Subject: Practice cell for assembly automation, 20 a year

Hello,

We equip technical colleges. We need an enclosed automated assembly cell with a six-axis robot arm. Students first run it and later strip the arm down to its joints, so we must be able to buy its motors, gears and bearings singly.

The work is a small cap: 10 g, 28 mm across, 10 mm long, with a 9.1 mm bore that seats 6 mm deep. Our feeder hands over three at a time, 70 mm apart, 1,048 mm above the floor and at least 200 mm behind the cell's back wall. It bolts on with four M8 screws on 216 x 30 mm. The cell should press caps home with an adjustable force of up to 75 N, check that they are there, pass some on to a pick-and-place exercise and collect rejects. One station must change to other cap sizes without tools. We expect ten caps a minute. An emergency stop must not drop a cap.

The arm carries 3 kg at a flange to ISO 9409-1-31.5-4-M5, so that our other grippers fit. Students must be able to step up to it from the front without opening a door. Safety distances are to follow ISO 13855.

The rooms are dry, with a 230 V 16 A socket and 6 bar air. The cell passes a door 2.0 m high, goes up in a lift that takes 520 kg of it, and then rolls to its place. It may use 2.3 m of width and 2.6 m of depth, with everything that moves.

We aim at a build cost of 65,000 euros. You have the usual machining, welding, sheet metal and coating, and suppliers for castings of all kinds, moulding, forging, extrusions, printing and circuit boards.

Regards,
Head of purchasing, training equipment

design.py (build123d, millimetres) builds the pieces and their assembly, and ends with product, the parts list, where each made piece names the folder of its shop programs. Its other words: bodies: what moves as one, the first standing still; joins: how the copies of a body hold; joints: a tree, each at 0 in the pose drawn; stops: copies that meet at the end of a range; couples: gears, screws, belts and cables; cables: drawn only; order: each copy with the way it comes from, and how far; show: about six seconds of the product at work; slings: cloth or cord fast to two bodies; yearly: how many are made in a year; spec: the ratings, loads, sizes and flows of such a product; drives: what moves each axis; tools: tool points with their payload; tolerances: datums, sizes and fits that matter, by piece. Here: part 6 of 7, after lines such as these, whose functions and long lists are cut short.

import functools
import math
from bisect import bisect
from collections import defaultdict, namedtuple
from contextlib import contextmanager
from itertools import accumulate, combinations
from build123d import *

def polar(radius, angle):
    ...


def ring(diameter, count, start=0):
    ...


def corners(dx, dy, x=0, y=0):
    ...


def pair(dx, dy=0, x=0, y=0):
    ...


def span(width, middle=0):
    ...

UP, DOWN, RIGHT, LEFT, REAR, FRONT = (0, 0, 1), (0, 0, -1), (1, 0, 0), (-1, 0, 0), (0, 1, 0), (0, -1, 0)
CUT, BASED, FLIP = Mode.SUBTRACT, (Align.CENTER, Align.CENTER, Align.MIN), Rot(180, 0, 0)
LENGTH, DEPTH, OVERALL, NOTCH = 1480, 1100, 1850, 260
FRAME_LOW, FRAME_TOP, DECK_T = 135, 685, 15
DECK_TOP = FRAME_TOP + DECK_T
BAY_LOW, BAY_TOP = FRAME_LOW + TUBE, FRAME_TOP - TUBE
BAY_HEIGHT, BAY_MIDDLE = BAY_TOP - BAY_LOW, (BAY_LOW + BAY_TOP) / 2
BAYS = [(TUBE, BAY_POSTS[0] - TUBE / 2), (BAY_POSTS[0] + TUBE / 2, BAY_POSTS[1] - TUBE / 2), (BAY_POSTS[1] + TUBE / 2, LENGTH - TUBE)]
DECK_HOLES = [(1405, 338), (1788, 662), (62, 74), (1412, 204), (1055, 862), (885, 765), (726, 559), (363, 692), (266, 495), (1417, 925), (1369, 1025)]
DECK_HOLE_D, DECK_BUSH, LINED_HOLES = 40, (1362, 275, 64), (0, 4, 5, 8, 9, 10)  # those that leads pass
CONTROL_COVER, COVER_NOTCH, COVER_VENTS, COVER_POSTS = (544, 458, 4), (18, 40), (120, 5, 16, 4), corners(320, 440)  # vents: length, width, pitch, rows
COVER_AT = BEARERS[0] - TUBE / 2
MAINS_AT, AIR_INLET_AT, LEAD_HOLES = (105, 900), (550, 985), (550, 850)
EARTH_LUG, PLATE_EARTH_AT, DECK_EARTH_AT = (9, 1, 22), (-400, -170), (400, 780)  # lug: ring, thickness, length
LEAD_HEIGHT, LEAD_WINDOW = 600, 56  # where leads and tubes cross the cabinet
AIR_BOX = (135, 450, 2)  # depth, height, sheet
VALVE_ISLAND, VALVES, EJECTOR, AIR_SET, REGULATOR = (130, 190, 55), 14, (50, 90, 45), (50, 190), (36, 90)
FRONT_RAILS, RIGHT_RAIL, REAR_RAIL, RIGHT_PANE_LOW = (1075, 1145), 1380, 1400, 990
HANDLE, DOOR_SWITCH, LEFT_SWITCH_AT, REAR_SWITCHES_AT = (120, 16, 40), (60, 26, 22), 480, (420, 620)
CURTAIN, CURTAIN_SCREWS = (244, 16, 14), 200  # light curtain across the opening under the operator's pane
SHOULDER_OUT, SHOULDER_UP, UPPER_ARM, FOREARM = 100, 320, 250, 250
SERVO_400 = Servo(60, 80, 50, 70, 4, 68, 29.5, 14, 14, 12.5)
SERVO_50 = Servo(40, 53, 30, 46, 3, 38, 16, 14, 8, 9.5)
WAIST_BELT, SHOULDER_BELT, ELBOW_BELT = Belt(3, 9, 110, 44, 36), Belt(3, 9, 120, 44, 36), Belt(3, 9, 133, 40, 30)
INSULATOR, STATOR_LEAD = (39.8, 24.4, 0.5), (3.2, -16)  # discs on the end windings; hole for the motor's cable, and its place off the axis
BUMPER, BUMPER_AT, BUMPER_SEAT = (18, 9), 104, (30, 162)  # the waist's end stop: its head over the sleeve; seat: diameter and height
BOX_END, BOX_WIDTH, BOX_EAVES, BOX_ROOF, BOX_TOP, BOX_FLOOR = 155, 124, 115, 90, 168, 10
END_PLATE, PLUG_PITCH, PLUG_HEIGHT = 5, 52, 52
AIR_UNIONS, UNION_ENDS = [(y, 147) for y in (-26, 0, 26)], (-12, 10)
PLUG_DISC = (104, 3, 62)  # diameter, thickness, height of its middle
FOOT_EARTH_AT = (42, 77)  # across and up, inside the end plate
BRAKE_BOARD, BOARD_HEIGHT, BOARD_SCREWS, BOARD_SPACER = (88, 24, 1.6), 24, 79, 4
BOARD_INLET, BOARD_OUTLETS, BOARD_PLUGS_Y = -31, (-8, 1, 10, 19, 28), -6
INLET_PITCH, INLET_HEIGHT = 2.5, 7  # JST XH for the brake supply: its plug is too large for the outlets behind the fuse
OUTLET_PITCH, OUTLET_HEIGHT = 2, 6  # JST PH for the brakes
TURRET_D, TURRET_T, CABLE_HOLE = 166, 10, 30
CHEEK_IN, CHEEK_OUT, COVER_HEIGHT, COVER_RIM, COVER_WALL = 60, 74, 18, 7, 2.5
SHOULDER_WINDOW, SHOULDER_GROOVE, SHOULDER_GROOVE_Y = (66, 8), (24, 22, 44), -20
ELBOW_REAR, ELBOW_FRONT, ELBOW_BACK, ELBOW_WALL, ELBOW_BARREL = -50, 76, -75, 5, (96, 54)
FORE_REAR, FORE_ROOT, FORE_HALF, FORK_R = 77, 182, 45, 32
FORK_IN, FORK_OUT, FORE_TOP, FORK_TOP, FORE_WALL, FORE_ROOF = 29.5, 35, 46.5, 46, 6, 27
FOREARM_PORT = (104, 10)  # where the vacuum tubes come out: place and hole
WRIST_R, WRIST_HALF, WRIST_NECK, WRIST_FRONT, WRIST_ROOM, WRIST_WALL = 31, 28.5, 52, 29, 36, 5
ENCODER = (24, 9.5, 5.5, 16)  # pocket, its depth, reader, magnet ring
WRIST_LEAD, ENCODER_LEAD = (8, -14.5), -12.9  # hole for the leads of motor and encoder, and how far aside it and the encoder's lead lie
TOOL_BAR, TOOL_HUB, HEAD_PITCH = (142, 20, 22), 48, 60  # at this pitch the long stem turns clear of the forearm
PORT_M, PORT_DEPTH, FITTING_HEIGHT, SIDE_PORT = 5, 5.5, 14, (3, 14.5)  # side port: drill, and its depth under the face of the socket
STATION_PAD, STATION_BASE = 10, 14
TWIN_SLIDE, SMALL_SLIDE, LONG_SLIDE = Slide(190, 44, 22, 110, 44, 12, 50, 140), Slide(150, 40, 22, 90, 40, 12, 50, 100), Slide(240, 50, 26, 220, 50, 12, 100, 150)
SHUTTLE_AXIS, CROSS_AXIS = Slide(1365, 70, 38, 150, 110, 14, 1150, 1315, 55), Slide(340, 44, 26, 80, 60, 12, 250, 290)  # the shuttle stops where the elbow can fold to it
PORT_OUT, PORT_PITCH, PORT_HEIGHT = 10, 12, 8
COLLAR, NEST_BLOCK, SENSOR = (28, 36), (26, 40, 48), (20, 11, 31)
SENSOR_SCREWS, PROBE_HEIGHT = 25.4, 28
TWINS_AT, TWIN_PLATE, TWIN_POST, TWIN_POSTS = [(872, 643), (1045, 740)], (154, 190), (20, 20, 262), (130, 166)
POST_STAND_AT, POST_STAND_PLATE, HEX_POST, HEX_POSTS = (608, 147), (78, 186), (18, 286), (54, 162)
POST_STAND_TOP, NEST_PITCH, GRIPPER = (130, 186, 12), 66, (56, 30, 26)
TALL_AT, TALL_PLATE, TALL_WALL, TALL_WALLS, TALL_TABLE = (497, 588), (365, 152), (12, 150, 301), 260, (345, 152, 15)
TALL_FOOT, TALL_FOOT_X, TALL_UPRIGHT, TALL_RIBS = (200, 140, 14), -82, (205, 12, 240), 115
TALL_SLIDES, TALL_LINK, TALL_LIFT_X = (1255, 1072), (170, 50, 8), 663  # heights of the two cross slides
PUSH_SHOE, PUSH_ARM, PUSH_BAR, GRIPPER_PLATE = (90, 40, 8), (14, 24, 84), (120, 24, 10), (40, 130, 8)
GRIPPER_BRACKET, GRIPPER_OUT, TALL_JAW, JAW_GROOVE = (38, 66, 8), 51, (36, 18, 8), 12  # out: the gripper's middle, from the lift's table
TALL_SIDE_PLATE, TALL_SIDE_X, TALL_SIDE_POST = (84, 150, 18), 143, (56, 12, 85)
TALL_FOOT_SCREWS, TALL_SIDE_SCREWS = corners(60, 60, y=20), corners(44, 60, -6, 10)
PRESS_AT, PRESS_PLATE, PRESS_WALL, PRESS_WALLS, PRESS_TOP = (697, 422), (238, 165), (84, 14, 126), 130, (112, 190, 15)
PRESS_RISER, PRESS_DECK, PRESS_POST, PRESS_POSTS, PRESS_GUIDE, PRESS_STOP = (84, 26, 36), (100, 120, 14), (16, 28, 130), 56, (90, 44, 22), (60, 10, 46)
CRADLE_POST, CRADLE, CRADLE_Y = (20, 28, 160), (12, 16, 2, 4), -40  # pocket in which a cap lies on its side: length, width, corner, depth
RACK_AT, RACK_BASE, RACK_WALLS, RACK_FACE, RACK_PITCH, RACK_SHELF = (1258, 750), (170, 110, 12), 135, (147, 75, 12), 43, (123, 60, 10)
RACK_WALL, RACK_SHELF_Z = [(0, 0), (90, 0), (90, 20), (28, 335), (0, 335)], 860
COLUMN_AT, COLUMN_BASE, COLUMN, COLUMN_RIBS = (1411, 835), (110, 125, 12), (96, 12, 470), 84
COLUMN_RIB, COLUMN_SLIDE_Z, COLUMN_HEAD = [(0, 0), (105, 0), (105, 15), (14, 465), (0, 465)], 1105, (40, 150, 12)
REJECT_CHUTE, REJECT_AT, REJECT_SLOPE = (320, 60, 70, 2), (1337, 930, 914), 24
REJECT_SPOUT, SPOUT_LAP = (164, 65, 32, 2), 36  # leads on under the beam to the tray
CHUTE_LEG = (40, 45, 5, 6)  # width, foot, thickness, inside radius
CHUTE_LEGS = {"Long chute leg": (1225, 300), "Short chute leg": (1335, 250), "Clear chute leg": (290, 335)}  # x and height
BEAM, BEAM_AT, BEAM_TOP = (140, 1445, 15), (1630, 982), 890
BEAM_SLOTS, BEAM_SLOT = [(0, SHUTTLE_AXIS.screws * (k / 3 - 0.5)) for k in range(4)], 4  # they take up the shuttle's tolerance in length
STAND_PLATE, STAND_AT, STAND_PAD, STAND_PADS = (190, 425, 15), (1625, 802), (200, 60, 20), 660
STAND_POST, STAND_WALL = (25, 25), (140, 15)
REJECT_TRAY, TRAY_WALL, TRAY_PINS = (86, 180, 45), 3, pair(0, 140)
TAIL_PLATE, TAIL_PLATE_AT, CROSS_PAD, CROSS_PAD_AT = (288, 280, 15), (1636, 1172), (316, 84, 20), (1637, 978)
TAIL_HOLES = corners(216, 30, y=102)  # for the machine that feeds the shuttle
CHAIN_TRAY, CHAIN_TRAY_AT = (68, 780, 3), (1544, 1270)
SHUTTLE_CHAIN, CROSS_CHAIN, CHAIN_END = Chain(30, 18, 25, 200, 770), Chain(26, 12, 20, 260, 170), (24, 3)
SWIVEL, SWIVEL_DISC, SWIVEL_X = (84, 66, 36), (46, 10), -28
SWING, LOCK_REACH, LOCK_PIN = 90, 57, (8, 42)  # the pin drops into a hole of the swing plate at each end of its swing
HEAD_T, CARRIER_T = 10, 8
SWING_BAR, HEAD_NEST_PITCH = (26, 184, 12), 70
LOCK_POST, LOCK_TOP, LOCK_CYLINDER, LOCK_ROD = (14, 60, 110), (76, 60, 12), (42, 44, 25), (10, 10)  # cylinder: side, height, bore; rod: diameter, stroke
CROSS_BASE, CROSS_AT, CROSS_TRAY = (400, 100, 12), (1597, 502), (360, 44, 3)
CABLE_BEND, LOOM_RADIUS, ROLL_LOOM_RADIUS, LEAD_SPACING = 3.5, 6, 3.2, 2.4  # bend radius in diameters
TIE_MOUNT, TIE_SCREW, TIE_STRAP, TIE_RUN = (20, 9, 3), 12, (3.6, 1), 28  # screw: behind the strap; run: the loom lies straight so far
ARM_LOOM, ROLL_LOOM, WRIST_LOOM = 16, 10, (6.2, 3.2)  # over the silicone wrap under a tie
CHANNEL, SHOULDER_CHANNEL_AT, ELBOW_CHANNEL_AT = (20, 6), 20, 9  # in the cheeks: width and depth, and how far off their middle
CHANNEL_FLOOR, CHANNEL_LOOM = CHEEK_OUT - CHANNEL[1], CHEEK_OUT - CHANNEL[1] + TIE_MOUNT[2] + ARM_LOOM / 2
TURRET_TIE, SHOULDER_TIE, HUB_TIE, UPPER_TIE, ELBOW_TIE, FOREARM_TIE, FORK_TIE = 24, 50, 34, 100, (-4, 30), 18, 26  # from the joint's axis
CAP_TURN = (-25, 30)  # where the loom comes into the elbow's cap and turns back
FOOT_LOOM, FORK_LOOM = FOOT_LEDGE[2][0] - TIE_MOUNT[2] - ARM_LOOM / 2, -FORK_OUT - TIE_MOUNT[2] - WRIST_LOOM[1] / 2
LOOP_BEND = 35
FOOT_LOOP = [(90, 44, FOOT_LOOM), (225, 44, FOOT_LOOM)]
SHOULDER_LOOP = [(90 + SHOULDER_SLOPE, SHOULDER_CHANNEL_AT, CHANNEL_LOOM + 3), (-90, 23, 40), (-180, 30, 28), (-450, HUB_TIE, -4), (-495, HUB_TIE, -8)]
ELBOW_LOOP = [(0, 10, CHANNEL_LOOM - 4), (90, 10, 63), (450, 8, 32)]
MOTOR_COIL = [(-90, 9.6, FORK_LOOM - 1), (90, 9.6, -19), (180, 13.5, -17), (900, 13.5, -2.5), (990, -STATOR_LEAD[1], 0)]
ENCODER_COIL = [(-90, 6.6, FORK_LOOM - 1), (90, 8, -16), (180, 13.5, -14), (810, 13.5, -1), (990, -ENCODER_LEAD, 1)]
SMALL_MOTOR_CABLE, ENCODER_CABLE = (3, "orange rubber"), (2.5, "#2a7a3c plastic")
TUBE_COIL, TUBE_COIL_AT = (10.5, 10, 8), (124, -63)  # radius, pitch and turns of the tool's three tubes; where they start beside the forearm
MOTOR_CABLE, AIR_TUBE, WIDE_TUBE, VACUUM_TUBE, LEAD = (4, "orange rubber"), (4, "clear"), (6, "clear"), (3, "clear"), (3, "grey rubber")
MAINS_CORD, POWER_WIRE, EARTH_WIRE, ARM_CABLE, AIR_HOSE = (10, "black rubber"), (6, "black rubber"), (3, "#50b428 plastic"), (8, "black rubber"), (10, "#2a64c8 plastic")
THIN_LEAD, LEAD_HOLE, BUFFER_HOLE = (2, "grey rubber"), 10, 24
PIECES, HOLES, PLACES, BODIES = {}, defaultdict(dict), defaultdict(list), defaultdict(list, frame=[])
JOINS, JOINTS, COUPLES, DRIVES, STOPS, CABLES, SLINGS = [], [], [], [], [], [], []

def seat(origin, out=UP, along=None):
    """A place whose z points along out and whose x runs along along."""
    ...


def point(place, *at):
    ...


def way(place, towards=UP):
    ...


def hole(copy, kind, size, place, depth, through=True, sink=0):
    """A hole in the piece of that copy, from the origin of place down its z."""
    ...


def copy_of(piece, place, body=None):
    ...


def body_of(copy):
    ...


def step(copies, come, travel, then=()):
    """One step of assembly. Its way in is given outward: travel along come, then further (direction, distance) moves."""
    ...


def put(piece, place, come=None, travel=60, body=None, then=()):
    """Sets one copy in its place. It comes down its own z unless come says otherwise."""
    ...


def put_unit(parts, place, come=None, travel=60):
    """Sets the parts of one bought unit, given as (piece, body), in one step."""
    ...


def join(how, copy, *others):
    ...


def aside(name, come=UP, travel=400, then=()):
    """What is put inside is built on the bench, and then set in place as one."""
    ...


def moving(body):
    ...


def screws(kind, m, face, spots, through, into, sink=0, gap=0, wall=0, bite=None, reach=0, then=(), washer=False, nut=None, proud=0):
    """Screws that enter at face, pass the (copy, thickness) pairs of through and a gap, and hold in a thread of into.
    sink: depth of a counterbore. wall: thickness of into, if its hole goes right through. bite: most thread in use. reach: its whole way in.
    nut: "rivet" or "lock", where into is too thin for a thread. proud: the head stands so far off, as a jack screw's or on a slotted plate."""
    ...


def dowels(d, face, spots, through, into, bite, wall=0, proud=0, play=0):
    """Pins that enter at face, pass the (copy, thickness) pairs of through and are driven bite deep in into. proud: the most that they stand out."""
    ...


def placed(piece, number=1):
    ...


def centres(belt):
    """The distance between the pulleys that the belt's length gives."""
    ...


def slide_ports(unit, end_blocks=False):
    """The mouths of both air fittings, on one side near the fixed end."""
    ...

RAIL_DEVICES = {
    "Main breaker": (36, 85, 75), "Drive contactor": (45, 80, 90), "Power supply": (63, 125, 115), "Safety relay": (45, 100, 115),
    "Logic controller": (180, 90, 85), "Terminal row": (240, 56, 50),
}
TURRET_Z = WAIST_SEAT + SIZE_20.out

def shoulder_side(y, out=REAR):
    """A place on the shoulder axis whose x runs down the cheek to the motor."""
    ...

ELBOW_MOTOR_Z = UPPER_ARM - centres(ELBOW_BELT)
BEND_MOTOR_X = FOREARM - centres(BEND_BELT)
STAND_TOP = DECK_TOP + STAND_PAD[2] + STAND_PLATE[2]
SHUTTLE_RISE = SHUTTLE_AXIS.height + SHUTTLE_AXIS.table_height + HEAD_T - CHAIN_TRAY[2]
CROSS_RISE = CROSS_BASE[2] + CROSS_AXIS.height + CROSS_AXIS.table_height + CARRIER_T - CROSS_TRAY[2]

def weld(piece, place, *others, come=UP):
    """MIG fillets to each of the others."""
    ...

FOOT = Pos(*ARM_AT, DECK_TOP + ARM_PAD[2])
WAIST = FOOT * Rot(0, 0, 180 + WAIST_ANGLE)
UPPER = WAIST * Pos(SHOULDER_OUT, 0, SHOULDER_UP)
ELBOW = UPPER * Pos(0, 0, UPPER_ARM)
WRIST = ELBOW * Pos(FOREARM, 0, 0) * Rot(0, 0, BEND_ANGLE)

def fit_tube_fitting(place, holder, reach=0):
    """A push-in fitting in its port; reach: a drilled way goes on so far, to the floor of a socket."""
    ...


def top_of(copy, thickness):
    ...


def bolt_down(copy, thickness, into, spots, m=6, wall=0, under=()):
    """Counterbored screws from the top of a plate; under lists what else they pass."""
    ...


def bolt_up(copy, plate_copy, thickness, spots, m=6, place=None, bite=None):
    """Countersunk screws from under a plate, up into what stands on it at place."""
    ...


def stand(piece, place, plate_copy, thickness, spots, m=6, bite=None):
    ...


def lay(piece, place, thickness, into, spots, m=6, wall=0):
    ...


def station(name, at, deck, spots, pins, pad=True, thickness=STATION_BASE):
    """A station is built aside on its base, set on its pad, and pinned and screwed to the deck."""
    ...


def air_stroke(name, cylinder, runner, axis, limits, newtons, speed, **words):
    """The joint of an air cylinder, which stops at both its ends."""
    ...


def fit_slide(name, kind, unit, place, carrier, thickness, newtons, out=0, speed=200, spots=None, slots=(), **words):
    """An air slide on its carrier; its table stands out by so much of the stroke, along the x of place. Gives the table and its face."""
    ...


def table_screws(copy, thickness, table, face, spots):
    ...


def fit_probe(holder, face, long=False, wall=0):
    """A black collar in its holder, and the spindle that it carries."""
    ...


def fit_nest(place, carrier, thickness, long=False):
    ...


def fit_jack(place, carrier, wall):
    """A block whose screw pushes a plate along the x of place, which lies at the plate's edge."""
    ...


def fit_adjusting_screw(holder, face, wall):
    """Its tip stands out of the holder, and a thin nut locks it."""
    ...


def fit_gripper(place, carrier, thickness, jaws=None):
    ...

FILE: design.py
def build_tall(deck):
    with station("Tall", TALL_AT, deck, corners(TALL_PLATE[0] - 24, 110), pair(TALL_PLATE[0] - 24)) as (base, level):
        walls = [stand("Tall wall", level * Pos(x, 0), base, STATION_BASE, pair(0, 110)) for x in span(TALL_WALLS)]
        table = put("Tall table", level * Pos(0, 0, TALL_WALL[2]))
        for wall, x in zip(walls, span(TALL_WALLS)):
            bolt_down(table, TALL_TABLE[2], wall, pair(0, 110, x))
    level = top_of(table, TALL_TABLE[2])
    with aside("tall side", UP, 120):
        side = put("Tall side plate", level * Pos(TALL_SIDE_X, 0))
        stand("Tall side post", top_of(side, TALL_SIDE_PLATE[2]) * Pos(0, -60), side, TALL_SIDE_PLATE[2], pair(36), 5)
    screws("cap", 6, side.place, TALL_SIDE_SCREWS, [], table, wall=TALL_TABLE[2], proud=TALL_SIDE_PLATE[2])
    fit_jack(side.place * Pos(-TALL_SIDE_PLATE[0] / 2, 50), table, TALL_TABLE[2])
    with aside("tall head", UP, 300):
        foot = put("Tall foot", level * Pos(TALL_FOOT_X, (TALL_FOOT[1] - TALL_TABLE[1]) / 2))
        thick, front = TALL_UPRIGHT[1], -TALL_FOOT[1] / 2
        with aside("tall slides", FRONT, 60):
            upright = put("Tall upright", foot.place * Pos(0, front - thick / 2, 2))
            x, y, _ = point(foot.place, 0, front - thick, 0)
            carriage, face = fit_slide("tall cross", "Long", LONG_SLIDE, seat((x + 15, y, TALL_SLIDES[0]), FRONT), upright, thick, 157, LONG_SLIDE.stroke, 300,
                                       after={"pusher": -SMALL_SLIDE.stroke})  # it brings the cap in line with the push bar, which draws back first
            with moving("tall cross"):
                with aside("tall lift", FRONT, 60):
                    face_x, face_y, _ = point(face, 0, 0, 0)
                    link = put("Tall link", face * Pos(TALL_LIFT_X - face_x - 60, 0))
                    lift = seat((TALL_LIFT_X, face_y - TALL_LINK[2], TALL_SLIDES[0] - 50), FRONT, DOWN)
                    slide, lift_face = fit_slide("tall lift", "Small", SMALL_SLIDE, lift, link, TALL_LINK[2], 100, spots=pair(30, x=-50))
                    with moving("tall lift"):
                        with aside("tall gripper", FRONT, 40):
                            arm = put("Gripper plate", lift_face * Pos(55, 0) * Rot(0, 0, 90))
                            place, (_, width, thickness) = lift_face * seat((110, -GRIPPER_PLATE[0] / 2, GRIPPER_OUT), REAR), GRIPPER_BRACKET
                            with aside("gripper bracket", LEFT, 60):
                                bracket = put("Gripper bracket", place * Pos(-9, GRIPPER_OUT - width / 2, -thickness))
                                fit_gripper(place, bracket, thickness, "Tall jaw")
                            bolt_up(arm, bracket, thickness, pair(24, 0, -9, GRIPPER_OUT - GRIPPER_PLATE[2] / 2), 3, place, 8)
                        table_screws(arm, GRIPPER_PLATE[2], slide, lift_face, corners(30, 28, 18))
                table_screws(link, TALL_LINK[2], carriage, face, corners(50, 36, 65))
            carriage, face = fit_slide("pusher", "Small", SMALL_SLIDE, seat((x + 5, y, TALL_SLIDES[1]), FRONT), upright, thick, 100, SMALL_SLIDE.stroke)
            with moving("pusher"):
                with aside("push arm", FRONT, 40):
                    shoe = put("Push shoe", face)
                    arm = stand("Push arm", face * Pos(36, 0, PUSH_SHOE[2]), shoe, PUSH_SHOE[2], pair(0, 12), 4)
                    bar = put("Push bar", top_of(arm, PUSH_ARM[2]) * Pos((PUSH_BAR[0] - PUSH_ARM[0]) / 2, 0))
                    screws("cap", 4, top_of(arm, PUSH_ARM[2] + PUSH_BAR[2]), pair(0, 12), [(bar, PUSH_BAR[2])], arm, sink=4.5)
                table_screws(shoe, PUSH_SHOE[2], carriage, face, corners(30, 28, -12))
        screws("cap", 5, foot.place * seat((0, front - thick, TALL_FOOT[2] / 2 + 1), FRONT), pair(170), [(upright, thick)], foot, sink=5.5)
        for x in span(TALL_RIBS):
            rib = put("Tall rib", top_of(foot, TALL_FOOT[2]) * seat((x - 6, front, 0), RIGHT), UP)
            bolt_up(rib, foot, TALL_FOOT[2], [(x, front + 12), (x, front + 60)], 5, top_of(foot, TALL_FOOT[2]), bite=8)
            screws("cap", 5, top_of(foot, TALL_FOOT[2]) * seat((x, front - thick, 0), FRONT), pair(0, 60, y=120), [(upright, thick)], rib, sink=5.5)
    screws("cap", 6, foot.place, TALL_FOOT_SCREWS, [], table, wall=TALL_TABLE[2], proud=TALL_FOOT[2])
    fit_jack(foot.place * Pos(0, TALL_FOOT[1] / 2) * Rot(0, 0, -90), table, TALL_TABLE[2])


def build_press(deck):
    with station("Press", PRESS_AT, deck, corners(PRESS_PLATE[0] - 24, PRESS_PLATE[1] - 30), pair(PRESS_PLATE[0] - 24, y=30)) as (base, level):
        guide = lay("Press guide", level * Pos(-62, -25), PRESS_GUIDE[2], base, pair(60), 6, STATION_BASE)
        fit_jack(guide.place * Pos(20, -PRESS_GUIDE[1] / 2) * Rot(0, 0, 90), base, STATION_BASE)
        middle = level * Pos(40, -8)
        walls = [stand("Press wall", middle * Pos(0, y), base, STATION_BASE, pair(60)) for y in span(PRESS_WALLS)]
        with aside("press top", UP, 60):
            top = put("Press top", middle * Pos(-15, -5, PRESS_WALL[2]))
            level = top_of(top, PRESS_TOP[2])
            stop = put("Press stop", top.place * Pos(-26, -(PRESS_TOP[1] + PRESS_STOP[1]) / 2), FRONT)
            screws("cap", 5, stop.place * seat((0, -PRESS_STOP[1] / 2, PRESS_TOP[2] / 2), FRONT), pair(36), [(stop, PRESS_STOP[1])], top)
            fit_adjusting_screw(stop, stop.place * seat((0, -PRESS_STOP[1] / 2, PRESS_STOP[2] - 14), FRONT), PRESS_STOP[1])
            risers = [stand("Press riser", level * Pos(0, y), top, PRESS_TOP[2], pair(30)) for y in (-15, 42)]
        for wall, y in zip(walls, span(PRESS_WALLS)):
            bolt_down(top, PRESS_TOP[2], wall, pair(60, 0, 15, y + 5))
        cradle = put("Cradle post", top.place * Pos(-(PRESS_TOP[0] + CRADLE_POST[0]) / 2, CRADLE_Y), LEFT)
        screws("cap", 5, cradle.place * seat((-CRADLE_POST[0] / 2, 0, PRESS_TOP[2] / 2), LEFT), pair(15), [(cradle, CRADLE_POST[0])], top)
        with aside("press deck", UP, 60):
            shelf = put("Press deck", level * Pos(0, 25, PRESS_RISER[2]))
            for k, y in enumerate(span(PRESS_POSTS, 10)):
                post = stand("Press post", top_of(shelf, PRESS_DECK[2]) * Pos(-4, y), shelf, PRESS_DECK[2], pair(0, 15), 5)
                fit_probe(post, post.place * seat((PRESS_POST[0] / 2, 0, PRESS_POST[2] - 15), RIGHT), not k, PRESS_POST[0])
        for riser, y in zip(risers, (-40, 17)):
            bolt_down(shelf, PRESS_DECK[2], riser, pair(64, y=y), 5)


def build_rack(deck):
    with station("Rack", RACK_AT, deck, pair(80, y=30), pair(50, y=44), False, RACK_BASE[2]) as (base, level):
        front, walls = -RACK_WALL[1][0] / 2, []
        for piece, x in zip(("Rack left wall", "Rack right wall"), span(RACK_WALLS)):
            walls.append(put(piece, level * seat((x - 6, front, 0), RIGHT), UP))
            bolt_up(walls[-1], base, RACK_BASE[2], pair(0, 56, x, -8), 6, level)
        shelf = put("Rack shelf", level * Pos(0, front + RACK_SHELF[1] / 2, RACK_SHELF_Z - point(level, 0, 0, 0)[2]), FRONT, 80)
        for wall, side in zip(walls, (-1, 1)):
            screws("sunk", 4, shelf.place * seat((side * (RACK_SHELF[0] / 2 + 12), -5, RACK_SHELF[2] / 2), (side, 0, 0)), pair(30), [(wall, 12)], shelf)
        face = put("Rack face", level * seat((0, front, RACK_WALL[-1][1] - RACK_FACE[1] / 2), FRONT))
        for wall, x in zip(walls, span(RACK_WALLS)):
            screws("sunk", 4, top_of(face, RACK_FACE[2]), pair(0, 26, x, -13), [(face, RACK_FACE[2])], wall)
        for k in (-1, 0, 1):
            fit_probe(face, top_of(face, RACK_FACE[2]) * Pos(k * RACK_PITCH, 22), wall=RACK_FACE[2])
    with station("Column", COLUMN_AT, deck, pair(0, 50, y=20), pair(40, 60, y=15), False, COLUMN_BASE[2]) as (base, level):
        front = (COLUMN[1] - COLUMN_BASE[1]) / 2 + 2
        with aside("column slide", UP, 40):
            column = put("Column", level * Pos(0, front))
            x, y, _ = point(level, 0, front - COLUMN[1] / 2, 0)
            table, face = fit_slide("column lift", "Small", SMALL_SLIDE, seat((x, y, COLUMN_SLIDE_Z), FRONT, DOWN), column, COLUMN[1], 100)
            with moving("column lift"):
                head = put("Column head", face * Pos(45, 0) * Rot(0, 0, 90))
                table_screws(head, COLUMN_HEAD[2], table, face, corners(30, 28, 18))
                fit_probe(head, face * Pos(100, 0, COLUMN_HEAD[2]), wall=COLUMN_HEAD[2])
        bolt_up(column, base, COLUMN_BASE[2], pair(50))
        for x in span(COLUMN_RIBS):
            rib = put("Column rib", level * seat((x - 6, front + COLUMN[1] / 2, 0), RIGHT), UP)
            bolt_up(rib, base, COLUMN_BASE[2], pair(0, 56, x), 5, level)
            screws("sunk", 4, level * seat((x, front - COLUMN[1] / 2, 0), FRONT), pair(0, 200, y=180), [(column, COLUMN[1])], rib)


def fit_chute_leg(piece, y, floor, level, thickness, gusset=False):
    place, (_, foot, sheet, _) = Pos(CHUTE_LEGS[piece][0], y, level) * Rot(0, 0, 90), CHUTE_LEG
    with aside(piece.lower(), UP, 60):
        leg = put(piece, place)
        if gusset:
            weld("Leg gusset", place * seat((sheet, sheet / 2, sheet), FRONT), leg, come=REAR)
    screws("button", 5, top_of(leg, sheet), pair(0, 22, foot - 14), [(leg, sheet)], floor, wall=thickness, bite=9)
    return leg


def build_reject_chute(deck):
    x, y, z = REJECT_AT
    length, width, _, sheet = REJECT_CHUTE
    legs = [fit_chute_leg(piece, y + width / 2, deck, DECK_TOP, DECK_T, True) for piece in ("Long chute leg", "Short chute leg")]
    slope, (spout_length, spout_width, _, _) = Pos(x, y, z) * Rot(0, REJECT_SLOPE, 0), REJECT_SPOUT
    with aside("reject chute", FRONT, 5, [(way(slope, LEFT), spout_length - SPOUT_LAP), (UP, 400)]):
        chute = put("Reject chute", slope * Rot(0, 0, 90) * FLIP)
        spout = put("Reject spout", slope * Pos((length + spout_length) / 2 - SPOUT_LAP, (width - spout_width) / 2 + sheet, -sheet) * Rot(0, 0, 90) * FLIP, way(slope, DOWN))
        screws("button", 4, slope * seat(((length - SPOUT_LAP) / 2, width / 2 + sheet, 22), REAR), pair(18), [(spout, sheet)], chute, wall=sheet, nut="lock")
    for leg in legs:
        at, height = CHUTE_LEGS[leg.piece]
        screws("button", 4, seat((at, y + width / 2 + CHUTE_LEG[2], DECK_TOP + height - 8), REAR), pair(20), [(leg, CHUTE_LEG[2])], chute, wall=sheet, nut="lock")


def fit_chain(piece, chain, end, rise, tray, carrier, thickness, body, deck=None):
    """A drag chain from its tray to the carrier; end is the place where its upper run stops."""
    links, (length, sheet) = put(piece, end * Pos(chain.upper - chain.lower, 0, -rise), UP, 20, then=[(FRONT, 50)] * bool(deck) + [(UP, 60)]), CHAIN_END
    passed, into, wall = ([(links, sheet), (tray, CROSS_TRAY[2])], deck, DECK_T) if deck else ([(links, sheet)], tray, CHAIN_TRAY[2])
    screws("button", 4, top_of(links, sheet), pair(0, 14, -length / 2), passed, into, wall=wall, bite=6, nut=None if deck else "lock", reach=16, then=[(way(end, LEFT), abs(chain.upper - chain.lower) + 30)])
    screws("button", 4, end * Pos(0, 0, sheet), pair(0, 14, -length / 2), [(links, sheet)], carrier, wall=thickness)
    SLINGS.append([links.name, "frame", body])


def build_cross_slide(deck):
    tray = lay("Cross tray", Pos(CROSS_AT[0] - 75, CROSS_AT[1] - 80, DECK_TOP), CROSS_TRAY[2], deck, pair(CROSS_TRAY[0] - 20, 32), 4, DECK_T)
    with aside("cross slide", UP, 100):
        base = put("Cross base", Pos(*CROSS_AT, DECK_TOP))
        table, face = fit_slide("cross slide", "Cross", CROSS_AXIS, top_of(base, CROSS_BASE[2]), base, CROSS_BASE[2], 100, speed=300)
    bolt_down(base, CROSS_BASE[2], deck, corners(280, 80), 6, DECK_T)
    with moving("cross slide"):
        with aside("cross carrier", UP, 60):
            carrier = put("Cross carrier", face)
            nest = fit_nest(top_of(carrier, CARRIER_T) * Rot(0, 0, 180), carrier, CARRIER_T)
            fit_tube_fitting(nest.place * seat((NEST_BLOCK[0] / 2 - SIDE_PORT[1], NEST_BLOCK[1] / 2, PROBE_HEIGHT), REAR), nest, NEST_BLOCK[1] / 2)
        table_screws(carrier, CARRIER_T, table, face, corners(60, 44))
    fit_chain("Cross chain", CROSS_CHAIN, face * Pos(12, -80, CARRIER_T), CROSS_RISE, tray, carrier, CARRIER_T, "cross slide", deck)


def build_shuttle(deck):
    tail = lay("Tail plate", Pos(*TAIL_PLATE_AT, DECK_TOP), TAIL_PLATE[2], deck, pair(TAIL_PLATE[0] - 40, y=-125), 6, DECK_T)
    for spot in TAIL_HOLES:
        hole(tail, "clear", 8, top_of(tail, TAIL_PLATE[2]) * Pos(*spot), TAIL_PLATE[2])
    pads = [put("Stand pad", Pos(STAND_AT[0], STAND_PADS, DECK_TOP)), put("Cross pad", Pos(*CROSS_PAD_AT, DECK_TOP))]
    with aside("shuttle stand", UP, 200):
        base = put("Stand plate", Pos(*STAND_AT, DECK_TOP + STAND_PAD[2]))
        bay = top_of(base, STAND_PLATE[2]) * Pos(5, 76)
        dowels(4, bay, TRAY_PINS, [], base, 11, STAND_PLATE[2], proud=TRAY_WALL)
        join("rests", put("Reject tray", bay), base)
        rear = STAND_AT[1] + (STAND_PLATE[1] - STAND_WALL[1]) / 2
        front = STAND_AT[1] - STAND_PLATE[1] / 2 + 15
        wall = stand("Stand wall", Pos(BEAM_AT[0], rear, STAND_TOP), base, STAND_PLATE[2], pair(80), 6)
        posts = [stand("Stand post", Pos(x, front, STAND_TOP), base, STAND_PLATE[2], [(0, 0)], 8) for x in span(112, BEAM_AT[0])]
    for pad, y in zip(pads, (STAND_PADS, CROSS_PAD_AT[1] - 15)):
        bolt_down(base, STAND_PLATE[2], deck, pair(166, y=y - STAND_AT[1]), 8, DECK_T, [(pad, STAND_PAD[2])])
        dowels(6, top_of(base, STAND_PLATE[2]), [(65, y - STAND_AT[1])], [(base, STAND_PLATE[2]), (pad, STAND_PAD[2])], deck, 10, DECK_T)
    with aside("beam", UP, 200):
        beam = put("Beam", Pos(*BEAM_AT, BEAM_TOP - BEAM[2]))
        table, face = fit_slide("shuttle", "Shuttle", SHUTTLE_AXIS, Pos(*BEAM_AT, BEAM_TOP) * Rot(0, 0, 90), beam, BEAM[2], 245, speed=500, slots=BEAM_SLOTS, after={"swivel": SWING})  # the controller swings the nests in before it runs
        ribs = []
        for x in span(BEAM[0] - 10):
            ribs.append(put("Beam rib", seat((BEAM_AT[0] + x - 5, rear + STAND_WALL[1] / 2, BEAM_TOP - BEAM[2]), RIGHT), DOWN))
            screws("sunk", 4, top_of(beam, BEAM[2]), [(x, rear - BEAM_AT[1] + y) for y in (60, 340, 620)], [(beam, BEAM[2])], ribs[-1])
    bolt_down(beam, BEAM[2], wall, pair(100, y=rear - BEAM_AT[1]), 6)
    for post, rib, x in zip(posts, ribs, span(112)):
        bolt_down(beam, BEAM[2], post, [(x, front - BEAM_AT[1])], 6)
        screws("cap", 4, seat((BEAM_AT[0] + math.copysign(BEAM[0] / 2 - 5, x), rear - STAND_WALL[1] / 2, STAND_TOP), FRONT), pair(0, 70, y=70), [(wall, STAND_WALL[1])], rib, sink=4.5)
    tray = lay("Chain tray", Pos(*CHAIN_TRAY_AT, BEAM_TOP), CHAIN_TRAY[2], beam, [(28, y) for y in (-350, 0, 320)], 4, BEAM[2])
    face *= Rot(0, 0, -90)
    with moving("shuttle"):
        with aside("shuttle head", UP, 80):
            head = put("Head plate", face)
            level = face * Pos(SWIVEL_X, 0, HEAD_T)
            case, disc = copy_of("Swivel body", level), copy_of("Swivel table", level * Pos(0, 0, SWIVEL[2]), "swivel")
            step([case, disc], UP, 60)
            bolt_up(case, head, HEAD_T, pair(60, 44), 5)
            post = stand("Lock post", face * Pos(72, 0, HEAD_T), head, HEAD_T, pair(0, 40), 5)
        screws("sunk", 5, top_of(head, HEAD_T), corners(76, 110), [(head, HEAD_T)], table)
    fit_chain("Shuttle chain", SHUTTLE_CHAIN, face * Pos(-98, 77, HEAD_T) * Rot(0, 0, 90), SHUTTLE_RISE, tray, head, HEAD_T, "shuttle")
    with moving("shuttle"):
        with moving("swivel"):
            level = top_of(disc, SWIVEL_DISC[1])
            with aside("swing plate", UP, 60):
                bar = put("Swing bar", level * Pos(-112, 0, HEAD_T))
                for k in (-1, 0, 1):
                    fit_nest(top_of(bar, SWING_BAR[2]) * Pos(0, k * HEAD_NEST_PITCH) * Rot(0, 0, 180), bar, SWING_BAR[2], k > 0)
                swing = put("Swing plate", level, DOWN)
                for angle in (0, -SWING):
                    hole(swing, "plain", LOCK_PIN[0] + 0.2, top_of(swing, HEAD_T) * Pos(*polar(LOCK_REACH, angle)), HEAD_T)
                bolt_down(bar, SWING_BAR[2], swing, pair(0, HEAD_PITCH), 5, HEAD_T)
            screws("cap", 4, top_of(swing, HEAD_T), ring(32, 4, 45), [(swing, HEAD_T)], disc, sink=4.5, bite=7)
        with aside("lock", UP, 60):
            top = put("Lock top", top_of(post, LOCK_POST[2]) * Pos((LOCK_POST[0] - LOCK_TOP[0]) / 2, 0))
            level = face * Pos(SWIVEL_X + LOCK_REACH, 0, HEAD_T + LOCK_POST[2] + LOCK_TOP[2])
            hole(top, "plain", LOCK_ROD[0] + 2, level, LOCK_TOP[2])
            cylinder, rod = put_unit([("Lock cylinder", None), ("Lock rod", "lock")], level)
            bolt_up(cylinder, top, LOCK_TOP[2], pair(28, 28), 4)
            hole(rod, "tap", 6, level * Pos(0, 0, -22) * FLIP, 10, False)
            put("Lock pin", level * Pos(0, 0, -22) * FLIP, travel=12, body="lock")
        bolt_down(top, LOCK_TOP[2], post, pair(0, 40, (LOCK_TOP[0] - LOCK_POST[0]) / 2), 5)  # tightened with the pin down, which lines them up
        air_stroke("lock", cylinder, rod, DOWN, [0, LOCK_ROD[1]], 245, 100)
    JOINTS.append({"name": "swivel", "type": "hinge", "on": "shuttle", "moves": "swivel", "at": point(disc.place, 0, 0, 0), "axis": UP, "range": [0, SWING]})
    DRIVES.append({"joint": "swivel", "by": [case.name, disc.name], "rated": 1.8, "peak": 1.8, "speed": 120})


# ---- Cables and air tubes
SHARED = defaultdict(int)


def on(body, place, *points):
    return [(body, Vector(point(place, *at))) for at in points]


def fixed(*points):
    return on("frame", Pos(), *points)


def spiral(body, place, marks):
    """The corners of a spiral about the z of place, eight to a turn."""
    points = []
    for start, end in zip(marks, marks[1:]):
        count = math.ceil(abs(end[0] - start[0]) / 45)
        for k in range(count):
            angle, radius, z = (a + (b - a) * (k + 0.5) / count for a, b in zip(start, end))
            points.append((*polar(radius / math.cos(math.pi / 8), angle), z))
    return on(body, place, *points)

def cable(kind, *corners, free=()):
    """A cable or tube in straight runs between (body, point) corners, which are rounded. The gentle ones among the free corners are rounded more widely."""
    (d, finish), runs = kind, [b - a for (_, a), (_, b) in zip(corners, corners[1:])]
    stations = [(*corners[0], runs[0])]
    for (body, at), before, after in zip(corners[1:], runs, runs[1:]):
        angle, room = before.get_angle(after), 0.49 * min(before.length, after.length)
        wide = angle < 60 and (body, at) in free
        lead = min(max((LOOP_BEND if wide else CABLE_BEND * d) * math.tan(math.radians(angle) / 2), 1), room)
        start, end = (body, at - before.normalized() * lead, before), (body, at + after.normalized() * lead, after)
        stations += [end] if wide and (start[1] - stations[-1][1]).length < d else [start, end]
    stations.append((*corners[-1], runs[-1]))
    CABLES.append({"d": d, "finish": finish, "through": [[body, [round(v, 1) for v in at], [round(v, 3) for v in run.normalized()]] for body, at, run in stations]})


def lane(corners, radius, angle):
    """The corners of one cable of a loom, so far from its middle."""
    runs = [(b - a).normalized() for (_, a), (_, b) in zip(corners, corners[1:])]
    side, shifted = Vector(way(Plane((0, 0, 0), z_dir=runs[0]).location, (*polar(radius, angle), 0))), []
    for (body, at), before, after in zip(corners, runs[:1] + runs, runs + runs[-1:]):
        side -= before * (side.dot(before + after) / before.dot(before + after))
        shifted.append((body, at + side))
    return shifted


def beside(name, corners):
    """The next free lane of a way that several leads share."""
    SHARED[name] += 1
    return lane(corners, LEAD_SPACING * math.sqrt(SHARED[name] - 1), 137.5 * SHARED[name])


def into_fitting(body, k):
    return on(body, PLACES["Tube fitting"][k], (0, 0, FITTING_HEIGHT + 24), (0, 0, FITTING_HEIGHT))


def into_lug(k, body="frame"):
    return on(body, PLACES["Earth lug"][k], (EARTH_LUG[2] + 30, 0, 4), (EARTH_LUG[2], 0, 2.7))


def through_tie(number):
    tie = placed("Arm cable tie", number)
    return on(body_of(tie), tie.place, *[(x, 0, TIE_MOUNT[2] + ARM_LOOM / 2) for x in span(TIE_RUN)])


def wire_arm():
    """A power cable and a screened encoder cable to each motor, a two-core lead to each brake and a vacuum tube to each head, through the hollow joints.
    They are tied on both sides of each joint, with the joint in the middle of its range, and lie loose and greased between the ties.
    Beside the forearm the tubes are a self-retracting coil with 530 of length, of which the bend takes up 80 and a turn of the flange 380."""
    groove, cap, (port, _) = TURRET_Z + TURRET_T + SHOULDER_GROOVE[1] / 2, ELBOW_REAR - TIE_MOUNT[2] - ARM_LOOM / 2, FOREARM_PORT
    in_hub, on_shoulder, on_upper_arm = map(through_tie, (3, 4, 5))
    crossings = [  # of waist, shoulder, elbow and roll, each to just past its second tie
        [*on("frame", FOOT, (36, FOOT_LOOP[0][1], FOOT_LOOM)), *spiral("frame", FOOT, FOOT_LOOP), *on("frame", FOOT, (-27, -30, FOOT_LOOM), (-8, -22, FOOT_LOOM + 2), (0, 0, FOOT_LOOM + 20)),
         *on("shoulder", WAIST, (0, 0, groove), (0, -TURRET_TIE - TIE_RUN / 2, groove))],
        [*on("shoulder", WAIST, (0, -CHANNEL_LOOM, groove + 40)), *on("shoulder", WAIST * shoulder_side(-CHANNEL_LOOM), (2 * SHOULDER_TIE, SHOULDER_CHANNEL_AT, 0)), *on_shoulder,
         *spiral("shoulder", UPPER * Plane.XZ.location, SHOULDER_LOOP[:2]), *spiral("upper arm", UPPER * Plane.XZ.location, SHOULDER_LOOP[1:]), *in_hub],
        [*on("upper arm", UPPER, (0, -20, 42), (ELBOW_CHANNEL_AT, -42, ELBOW_MOTOR_Z - 10), (ELBOW_CHANNEL_AT, -CHANNEL_LOOM, ELBOW_MOTOR_Z - 6)), *on_upper_arm,
         *on("upper arm", ELBOW, (ELBOW_CHANNEL_AT, -CHANNEL_LOOM, -14)), *spiral("upper arm", ELBOW * Plane.XZ.location, ELBOW_LOOP[:2]), *spiral("elbow", ELBOW * Plane.XZ.location, ELBOW_LOOP[1:]),
         *on("elbow", ELBOW, *[(cap, y, ELBOW_TIE[1]) for y in CAP_TURN])],
        [*on("elbow", ELBOW, (cap, CAP_TURN[1], 0), (cap, 0, 0)), *on("forearm", ELBOW, (port, 0, 0), (port, -FOREARM_TIE - TIE_RUN / 2, 0))],
    ]
    past_waist, past_shoulder, past_elbow, past_roll = accumulate(crossings)
    to_port = past_roll[:-1] + on("forearm", ELBOW, (port, -FOREARM_TIE - TIE_RUN / 4, 0))
    back, motor_x, shoulder_motor = BOX_END + END_PLATE + PLUG_DISC[1] - 14, centres(WAIST_BELT), PLACES["Shoulder motor stator"][0]

    def from_plug(side):
        """The next free contacts of the power (1) or signal (-1) connector, and the way past the waist's motor."""
        row, k = divmod(SHARED["plug", side], 3)
        SHARED["plug", side] += 1
        y, z = side * (PLUG_PITCH / 2 + 4 * k), PLUG_HEIGHT - 6 + 4 * row
        return on("frame", FOOT, (back, y, z), (back - 8, y, z), (back - 22, y + side * 12, z), (55, y + side * 12, z))

    def from_union(k):
        (y, z), past = AIR_UNIONS[k], (-30, 27, 31)[k]
        return on("frame", FOOT, (BOX_END + END_PLATE + UNION_ENDS[0], y, z), (BUMPER_AT + 32, y, z), (BUMPER_AT + 18, past, z), (52, past, z), (52, past, 85))

    def board_plug(x, height):
        return on("frame", PLACES["Brake board"][0], *[(x, BOARD_PLUGS_Y, z) for z in (height, 15)])

    def from_board(k):
        past = math.copysign(36 + 2.5 * k, -BOARD_OUTLETS[k])
        return board_plug(BOARD_OUTLETS[k] + OUTLET_PITCH / 2, OUTLET_HEIGHT) + on("frame", FOOT, (motor_x + 24, past, BOARD_HEIGHT - 6), (55, past, BOARD_HEIGHT))

    def to_head(k, *via):
        (x, z), (radius, pitch, turns), (start, y) = ring(3.6, 3)[k], TUBE_COIL, TUBE_COIL_AT
        rim = ring(2 * math.sqrt(2) * radius, 4, 225)
        coil = [(start + pitch * (n / 4 + k / 3), y + rim[n % 4][0], rim[n % 4][1]) for n in range(4 * turns + 1)]
        return on("forearm", ELBOW, (port + x, FORE_WALL - FORE_HALF + 3, z), (port + x, y - radius + 3 * k, z), *coil) + list(via) + into_fitting("tool", k)

    def to_shoulder(radius, depth):
        """Round the back of the shoulder's motor, and along a corner of its tunnel."""
        return on("shoulder", shoulder_motor, *[(*polar(radius, 45), z) for z in (-CHEEK_IN - CHEEK_OUT - 4, -depth)])

    def to_wrist(marks, down, *end):
        """Under the fork's cover to its tie, and up the wrist's room in a heat-set coil that winds and unwinds with the bend."""
        (_, start, _), (_, aside, _) = marks[0], marks[-1]
        fork = on("forearm", ELBOW, (port + down, -30, -21), (port + down + 16, -start, FORK_LOOM), (FOREARM - 10, -start, FORK_LOOM))
        return fork + spiral("forearm", WRIST, marks[:2]) + spiral("wrist", WRIST, marks[1:]) + on("wrist", WRIST, (6, -aside, 0), *end)

    outer = [  # what it is, where it comes from, the part of the loom that it follows, and its own end
        (MOTOR_CABLE, from_plug(1), past_waist, to_shoulder(35, SERVO_400.stator)),
        (THIN_LEAD, from_board(1), past_waist, to_shoulder(27, SERVO_400.stator + SERVO_400.brake)),
        (ENCODER_CABLE, from_plug(-1), past_waist, to_shoulder(12, SERVO_400.stator + SERVO_400.brake + SERVO_400.encoder)),
        (SMALL_MOTOR_CABLE, from_plug(1), past_shoulder, on("upper arm", UPPER, (8, 4, 45), (8, 4, ELBOW_MOTOR_Z - 18))),
        (THIN_LEAD, from_board(2), past_shoulder, on("upper arm", UPPER, (0, 0, 45), (0, 0, ELBOW_MOTOR_Z - 19.5))),
        (ENCODER_CABLE, from_plug(-1), past_shoulder, on("upper arm", UPPER, (0, -22, 45), (0, -22, ELBOW_MOTOR_Z - 16))),
        (SMALL_MOTOR_CABLE, from_plug(1), past_elbow, on("elbow", ELBOW, (cap, 26, 6), (-42, 12, 6), (4, 10, 8), (4, 8, -14.8))),
        (THIN_LEAD, from_board(3), past_elbow, on("elbow", ELBOW, (cap, 26, 0), (-42, 12, -4), (-25, 10, -6), (-25, 2.5, -18))),
        (ENCODER_CABLE, from_plug(-1), past_elbow, on("elbow", ELBOW, (cap, 32, -14), (-44, 22, -34), (-41, 8, -34))),
    ]
    inner = [  # these go on through the roll's sleeve, round the flange motor's cable
        (SMALL_MOTOR_CABLE, from_plug(1), past_roll, on("forearm", ELBOW, (BEND_MOTOR_X - 10, -32, 0), (BEND_MOTOR_X + 4, -SERVO_50.square / 2, 0))),
        (THIN_LEAD, from_board(4), past_roll, on("forearm", ELBOW, (BEND_MOTOR_X - 12, -32, -14), (BEND_MOTOR_X, -19.5, -14))),
        (VACUUM_TUBE, from_union(0), to_port, to_head(0, *on("forearm", ELBOW, (FORE_ROOT + 28, -FORE_HALF - 14, -FORE_TOP - 8), (FORE_ROOT + 18, HEAD_PITCH, -FORE_TOP - 8)))),
        (ENCODER_CABLE, from_plug(-1), past_roll, on("forearm", ELBOW, (BEND_MOTOR_X - 12, -32, -25), (BEND_MOTOR_X, -16, -27))),
        (VACUUM_TUBE, from_union(1), to_port, to_head(1, *on("forearm", ELBOW, (FOREARM - 10, -FORE_HALF - 8, FORE_TOP)))),
        (ENCODER_CABLE, from_plug(-1), past_roll, to_wrist(ENCODER_COIL, 0, (WRIST_FRONT - ENCODER[1], ENCODER_LEAD, 0), (WRIST_FRONT - ENCODER[1] + 4, -ENCODER[0] / 2, 0))),
        (VACUUM_TUBE, from_union(2), to_port, to_head(2)),
    ]
    core = [(SMALL_MOTOR_CABLE, from_plug(1), past_roll, to_wrist(MOTOR_COIL, 5, (WRIST_FRONT + 0.7, STATOR_LEAD[1], 0)))]
    for radius, lines in ((LOOM_RADIUS, outer), (ROLL_LOOM_RADIUS, inner), (0, core)):
        for k, (kind, start, loom, end) in enumerate(lines):
            shared = lane(loom, radius, 360 * (k + 0.5) / len(lines))
            cable(kind, *start, *shared, *end, free=shared if kind == VACUUM_TUBE else shared + end)
    for kind, side, y, z in ((MOTOR_CABLE, 1, SERVO_400.square / 2, 74), (ENCODER_CABLE, -1, 0.4 * SERVO_400.square, 23)):  # the waist's own
        cable(kind, *from_plug(side)[:3], *on("frame", FOOT, (motor_x, side * 50, z), (motor_x, side * y, z)))
    cable(THIN_LEAD, *from_board(0)[:3], *on("frame", FOOT, (motor_x, 42, 34), (motor_x, (SERVO_400.square - 1) / 2, 34)))
    cable(EARTH_WIRE, *from_plug(1)[:3], *on("frame", FOOT, (back - 22, FOOT_EARTH_AT[0], FOOT_EARTH_AT[1] + EARTH_LUG[2] + 30)), *into_lug(-1))
    for pole, pin in zip(span(2), (BOARD_INLET, BOARD_INLET + INLET_PITCH)):
        y = PLUG_PITCH / 2 - 4 - pole
        cable(THIN_LEAD, *on("frame", FOOT, (back, y, PLUG_HEIGHT - 4), (back - 14, y, PLUG_HEIGHT - 8)), *board_plug(pin, INLET_HEIGHT)[::-1])


def terminal(device, side):
    """The next free terminal on the top (1) or bottom (-1) of a device on the rails, and the corner in front of it."""
    width, height, depth = RAIL_DEVICES[device]
    k, row = SHARED[device, side], int(width // 8)
    SHARED[device, side] += 1
    x, z = 4 - width / 2 + 8 * (k % row), 0.7 * depth - 6 - 8 * (k // row)
    return on("frame", PLACES[device][0], (x, side * height / 2, z), (x, side * (height / 2 + 36), z))


def through_back_plate(y):
    return beside(y, fixed((BAYS[0][1] - 22, y, LEAD_HEIGHT), (BAYS[1][0] + 30, y, LEAD_HEIGHT)))


def through_cover(side):
    """Out of the switchgear's room by the upper (1) or lower (-1) notch of its covers."""
    z = BAY_MIDDLE + side * (CONTROL_COVER[1] - COVER_NOTCH[1]) / 2
    return beside(("cover", side), fixed((COVER_AT + 45, DEPTH / 2, z), (COVER_AT - 35, DEPTH / 2, z)))


def air_port(unit="Valve island"):
    """The next free port on top of the valve island or the ejector, and the way over the edge of the air box."""
    (length, width, _), place = {"Valve island": VALVE_ISLAND, "Vacuum ejector": EJECTOR}[unit], PLACES[unit][0]
    row, k = divmod(SHARED[unit], (length - 10) // 8)
    SHARED[unit] += 1
    x, z, edge = 7 - length / 2 + 8 * k, 6 + 9 * row, BAY_TOP - place.position.Z
    return on("frame", place, (x, width / 2, z), (x, edge + 8 + z / 2, z), (x, edge + 8 + z / 2, -40), (x, edge - 30, -90))


def feed(kind, deck_hole, height, *corners, device="Logic controller"):
    """A tube from the valves or the ejector, or a lead from a device, up through a hole of the deck to that height and on along the corners."""
    crosses = (deck_hole[0] < BAYS[0][1]) == (kind != LEAD)
    if kind != LEAD:
        start = air_port("Vacuum ejector" if kind == VACUUM_TUBE else "Valve island") + through_back_plate(LEAD_HOLES[1])[::-1] * crosses
    else:
        start = terminal(device, 1) + through_back_plate(LEAD_HOLES[deck_hole[1] > DEPTH * 2 / 3]) * crosses
    x, y = deck_hole
    if x < COVER_AT:
        start += through_cover(1)
    over_air_box = BAYS[1][0] < x < BAYS[1][1] and y > DEPTH - AIR_BOX[0] - 20
    under = [(x, y - 160, LEAD_HEIGHT), (x, y - 100, FRAME_TOP - 25), (x, y, FRAME_TOP - 25)] if over_air_box else [(x, y, LEAD_HEIGHT)]
    cable(kind, *start, *beside(deck_hole, fixed(*under, (x, y, height))), *corners)


def regulator_port(place, side, rise=0):
    """A regulator's port on its left (-1) or right (1), and the way to it from above or below."""
    half = REGULATOR[0] / 2
    return on("frame", place, *[(side * (half + 34), rise, half)] * bool(rise), (side * (half + 34), 0, half), (side * half, 0, half))


def feed_actuator(deck_hole, height, via, body, place, ports, out, tube=AIR_TUBE, regulator=None):
    """Two tubes, and a lead to each reed switch. The first tube may pass a regulator, which sets the working force."""
    for kind, at in zip((tube, tube, LEAD, LEAD), ports):
        end = [*(beside(tuple(via[0][1]), via) if len(via) > 1 else via), *on(body, place, tuple(Vector(at) + Vector(out) * 26), at)]
        if regulator and at == ports[0]:
            cable(kind, *regulator_port(regulator, 1, -34)[::-1], *end)
            end = regulator_port(regulator, -1, -34)
        feed(kind, deck_hole, height, *end)


def feed_slide(deck_hole, height, via, body, piece, number, unit, end_blocks=False, **how):
    ports = slide_ports(unit, end_blocks)
    x, y, z = ports[1]
    switches = [(x - PORT_PITCH / 2 + apart, y - math.copysign(PORT_OUT, y), z + 7) for apart in span(4)]
    feed_actuator(deck_hole, height, via, body, PLACES[piece][number], ports + switches, REAR if y > 0 else FRONT, **how)


def wire_stations():
    front_right, twin_2, twin_1, beside_tall, behind_column, rear_right = (DECK_HOLES[k] for k in LINED_HOLES)
    for k, (deck_hole, (x, y)) in enumerate(zip((twin_1, twin_2), TWINS_AT)):
        feed_slide(deck_hole, 930, fixed((x + 58, y + 200, 980)), "frame", "Twin slide body", k, TWIN_SLIDE, regulator=PLACES["Air regulator"][2 + k])
        for place, side in zip(PLACES["Cap sensor"][2 * k:2 * k + 2], (-1, 1)):
            edge = x + side * (TWIN_PLATE[0] / 2 + 6)
            feed(LEAD, deck_hole, 940, *fixed((edge, y + 112, 960), (edge, y + 25, 975)), *on("frame", place, *[(-SENSOR[0] / 2 - back, 0, SENSOR[1] / 2) for back in (24, 0)]))
    feed_slide(beside_tall, 1310, [], "frame", "Long slide body", 0, LONG_SLIDE)
    feed_slide(beside_tall, 1150, [], "frame", "Small slide body", 1, SMALL_SLIDE)
    over = fixed((330, 520, 1335), (540, 480, 1335))
    feed_slide(beside_tall, 1320, over + on("tall cross", Pos(), (720, 447, 1320)), "tall cross", "Small slide body", 0, SMALL_SLIDE)
    gripper_ports = [(-GRIPPER[0] / 2, y, 16) for y in (-9, 9, -2, 2)]
    feed_actuator(beside_tall, 1320, over + on("tall cross", Pos(), (660, 400, 1310)), "tall lift", PLACES["Gripper"][3], gripper_ports, LEFT)
    x, y = POST_STAND_AT
    for piece, z, thickness in (("Buffer base", DECK_TOP + STATION_PAD + STATION_BASE, STATION_BASE), ("Buffer pad", DECK_TOP + STATION_PAD, STATION_PAD), ("Deck", DECK_TOP, DECK_T)):
        hole(placed(piece), "plain", BUFFER_HOLE, Pos(x, y, z), thickness)
    for place in PLACES["Gripper"][:3]:
        feed_actuator(POST_STAND_AT, 950, fixed((x - 82, y - 45, 985), (x - 82, y - 45, 1060), (x - 52, y - 45, 1066)), "frame", place, gripper_ports[:2], LEFT)
    for place, down in zip(PLACES["Part sensor"], (-1, 1)):
        feed(LEAD, POST_STAND_AT, 940, *fixed((x - 84, y - 24, 975), (x - 84, y - 24, 1080), (x - 57, y - 24, 1100)), *on("frame", place, (0, 46 * down, 7), (0, down * SENSOR[2] / 2, 7)))
    feed_slide(behind_column, 745, fixed((1476, 890, 760), (1476, 765, 860)), "frame", "Small slide body", 2, SMALL_SLIDE)
    feed_slide(front_right, 727, [], "frame", "Cross slide body", 0, CROSS_AXIS, True)
    feed_slide(front_right, 770, [], "frame", "Shuttle slide body", 0, SHUTTLE_AXIS, True, tube=WIDE_TUBE)

    def in_chain(piece, chain, rise, body):
        _, height, _, lower, upper = chain
        place, turn = PLACES[piece][0], [(lower + u, 0, height / 2 + rise / 2 + v) for u, v in (polar(0.54 * rise, angle) for angle in (-67.5, -22.5, 22.5, 67.5))]
        return on("frame", place, (-50, 0, height / 2 + 2), *turn) + on(body, place, (lower - upper - 20, 0, rise + height / 2 + 2))

    track = in_chain("Shuttle chain", SHUTTLE_CHAIN, SHUTTLE_RISE, "shuttle")
    feed_actuator(rear_right, 915, track, "shuttle", PLACES["Swivel body"][0], [(x, SWIVEL[1] / 2, 14) for x in (-20, 0, 16, 22)], REAR)
    feed_actuator(rear_right, 915, track + on("shuttle", PLACES["Head plate"][0], (-40, 68, 24), (29, 68, 30)), "shuttle", PLACES["Lock cylinder"][0], [(0, LOCK_CYLINDER[0] / 2, z) for z in (8, 36, 19, 25)], REAR)
    feed(VACUUM_TUBE, front_right, 716, *fixed((1344, 375, 714)), *in_chain("Cross chain", CROSS_CHAIN, CROSS_RISE, "cross slide"), *on("cross slide", PLACES["Cross carrier"][0], (-26, -76, 34)), *into_fitting("cross slide", 3))
    for place in PLACES["Door switch"]:
        at = point(place, 0, 0, DOOR_SWITCH[2] + 22)
        hole(placed("Deck"), "plain", LEAD_HOLE, Pos(*at[:2], DECK_TOP), DECK_T)
        for x in span(4):  # two channels
            feed(LEAD, tuple(at[:2]), DECK_TOP + 38, *on("frame", place, (x, -23, DOOR_SWITCH[2])), device="Safety relay")
    post = fixed((1480, DEPTH - 45, 726), (OVERALL - 44, DEPTH - 52, 726), (OVERALL - 60, DEPTH - 70, RIGHT_RAIL + 30))
    for piece, device, back in (("Touch panel", "Logic controller", 32), ("Start button", "Logic controller", 44), ("Reset button", "Safety relay", 44), ("Stop button", "Safety relay", 44)):
        for place in PLACES[piece]:
            for x in span(10):
                feed(LEAD, rear_right, 726, *beside("post", post), *on("frame", place, (x, 0, -back - 22), (x, 0, -back)), device=device)
    for place in PLACES["Light curtain"]:
        x, y, z = point(place, 8 - CURTAIN[0] / 2, 0, CURTAIN[2] / 2)
        for rise in span(4):  # two channels; those to the front lie at the foot of the sill, under the bend of the cross slide's chain
            along_sill = [(x - 23, at, DECK_TOP + 4 + rise) for at in (DEPTH - 100, y + 40)] if y < DEPTH / 2 else []
            feed(LEAD, rear_right, 726, *beside("post", post)[:1], *fixed((x - 23, DEPTH - 60, z + rise), *along_sill, (x - 23, y, z + rise), (x - CURTAIN[1] / 2, y, z + rise)), device="Safety relay")
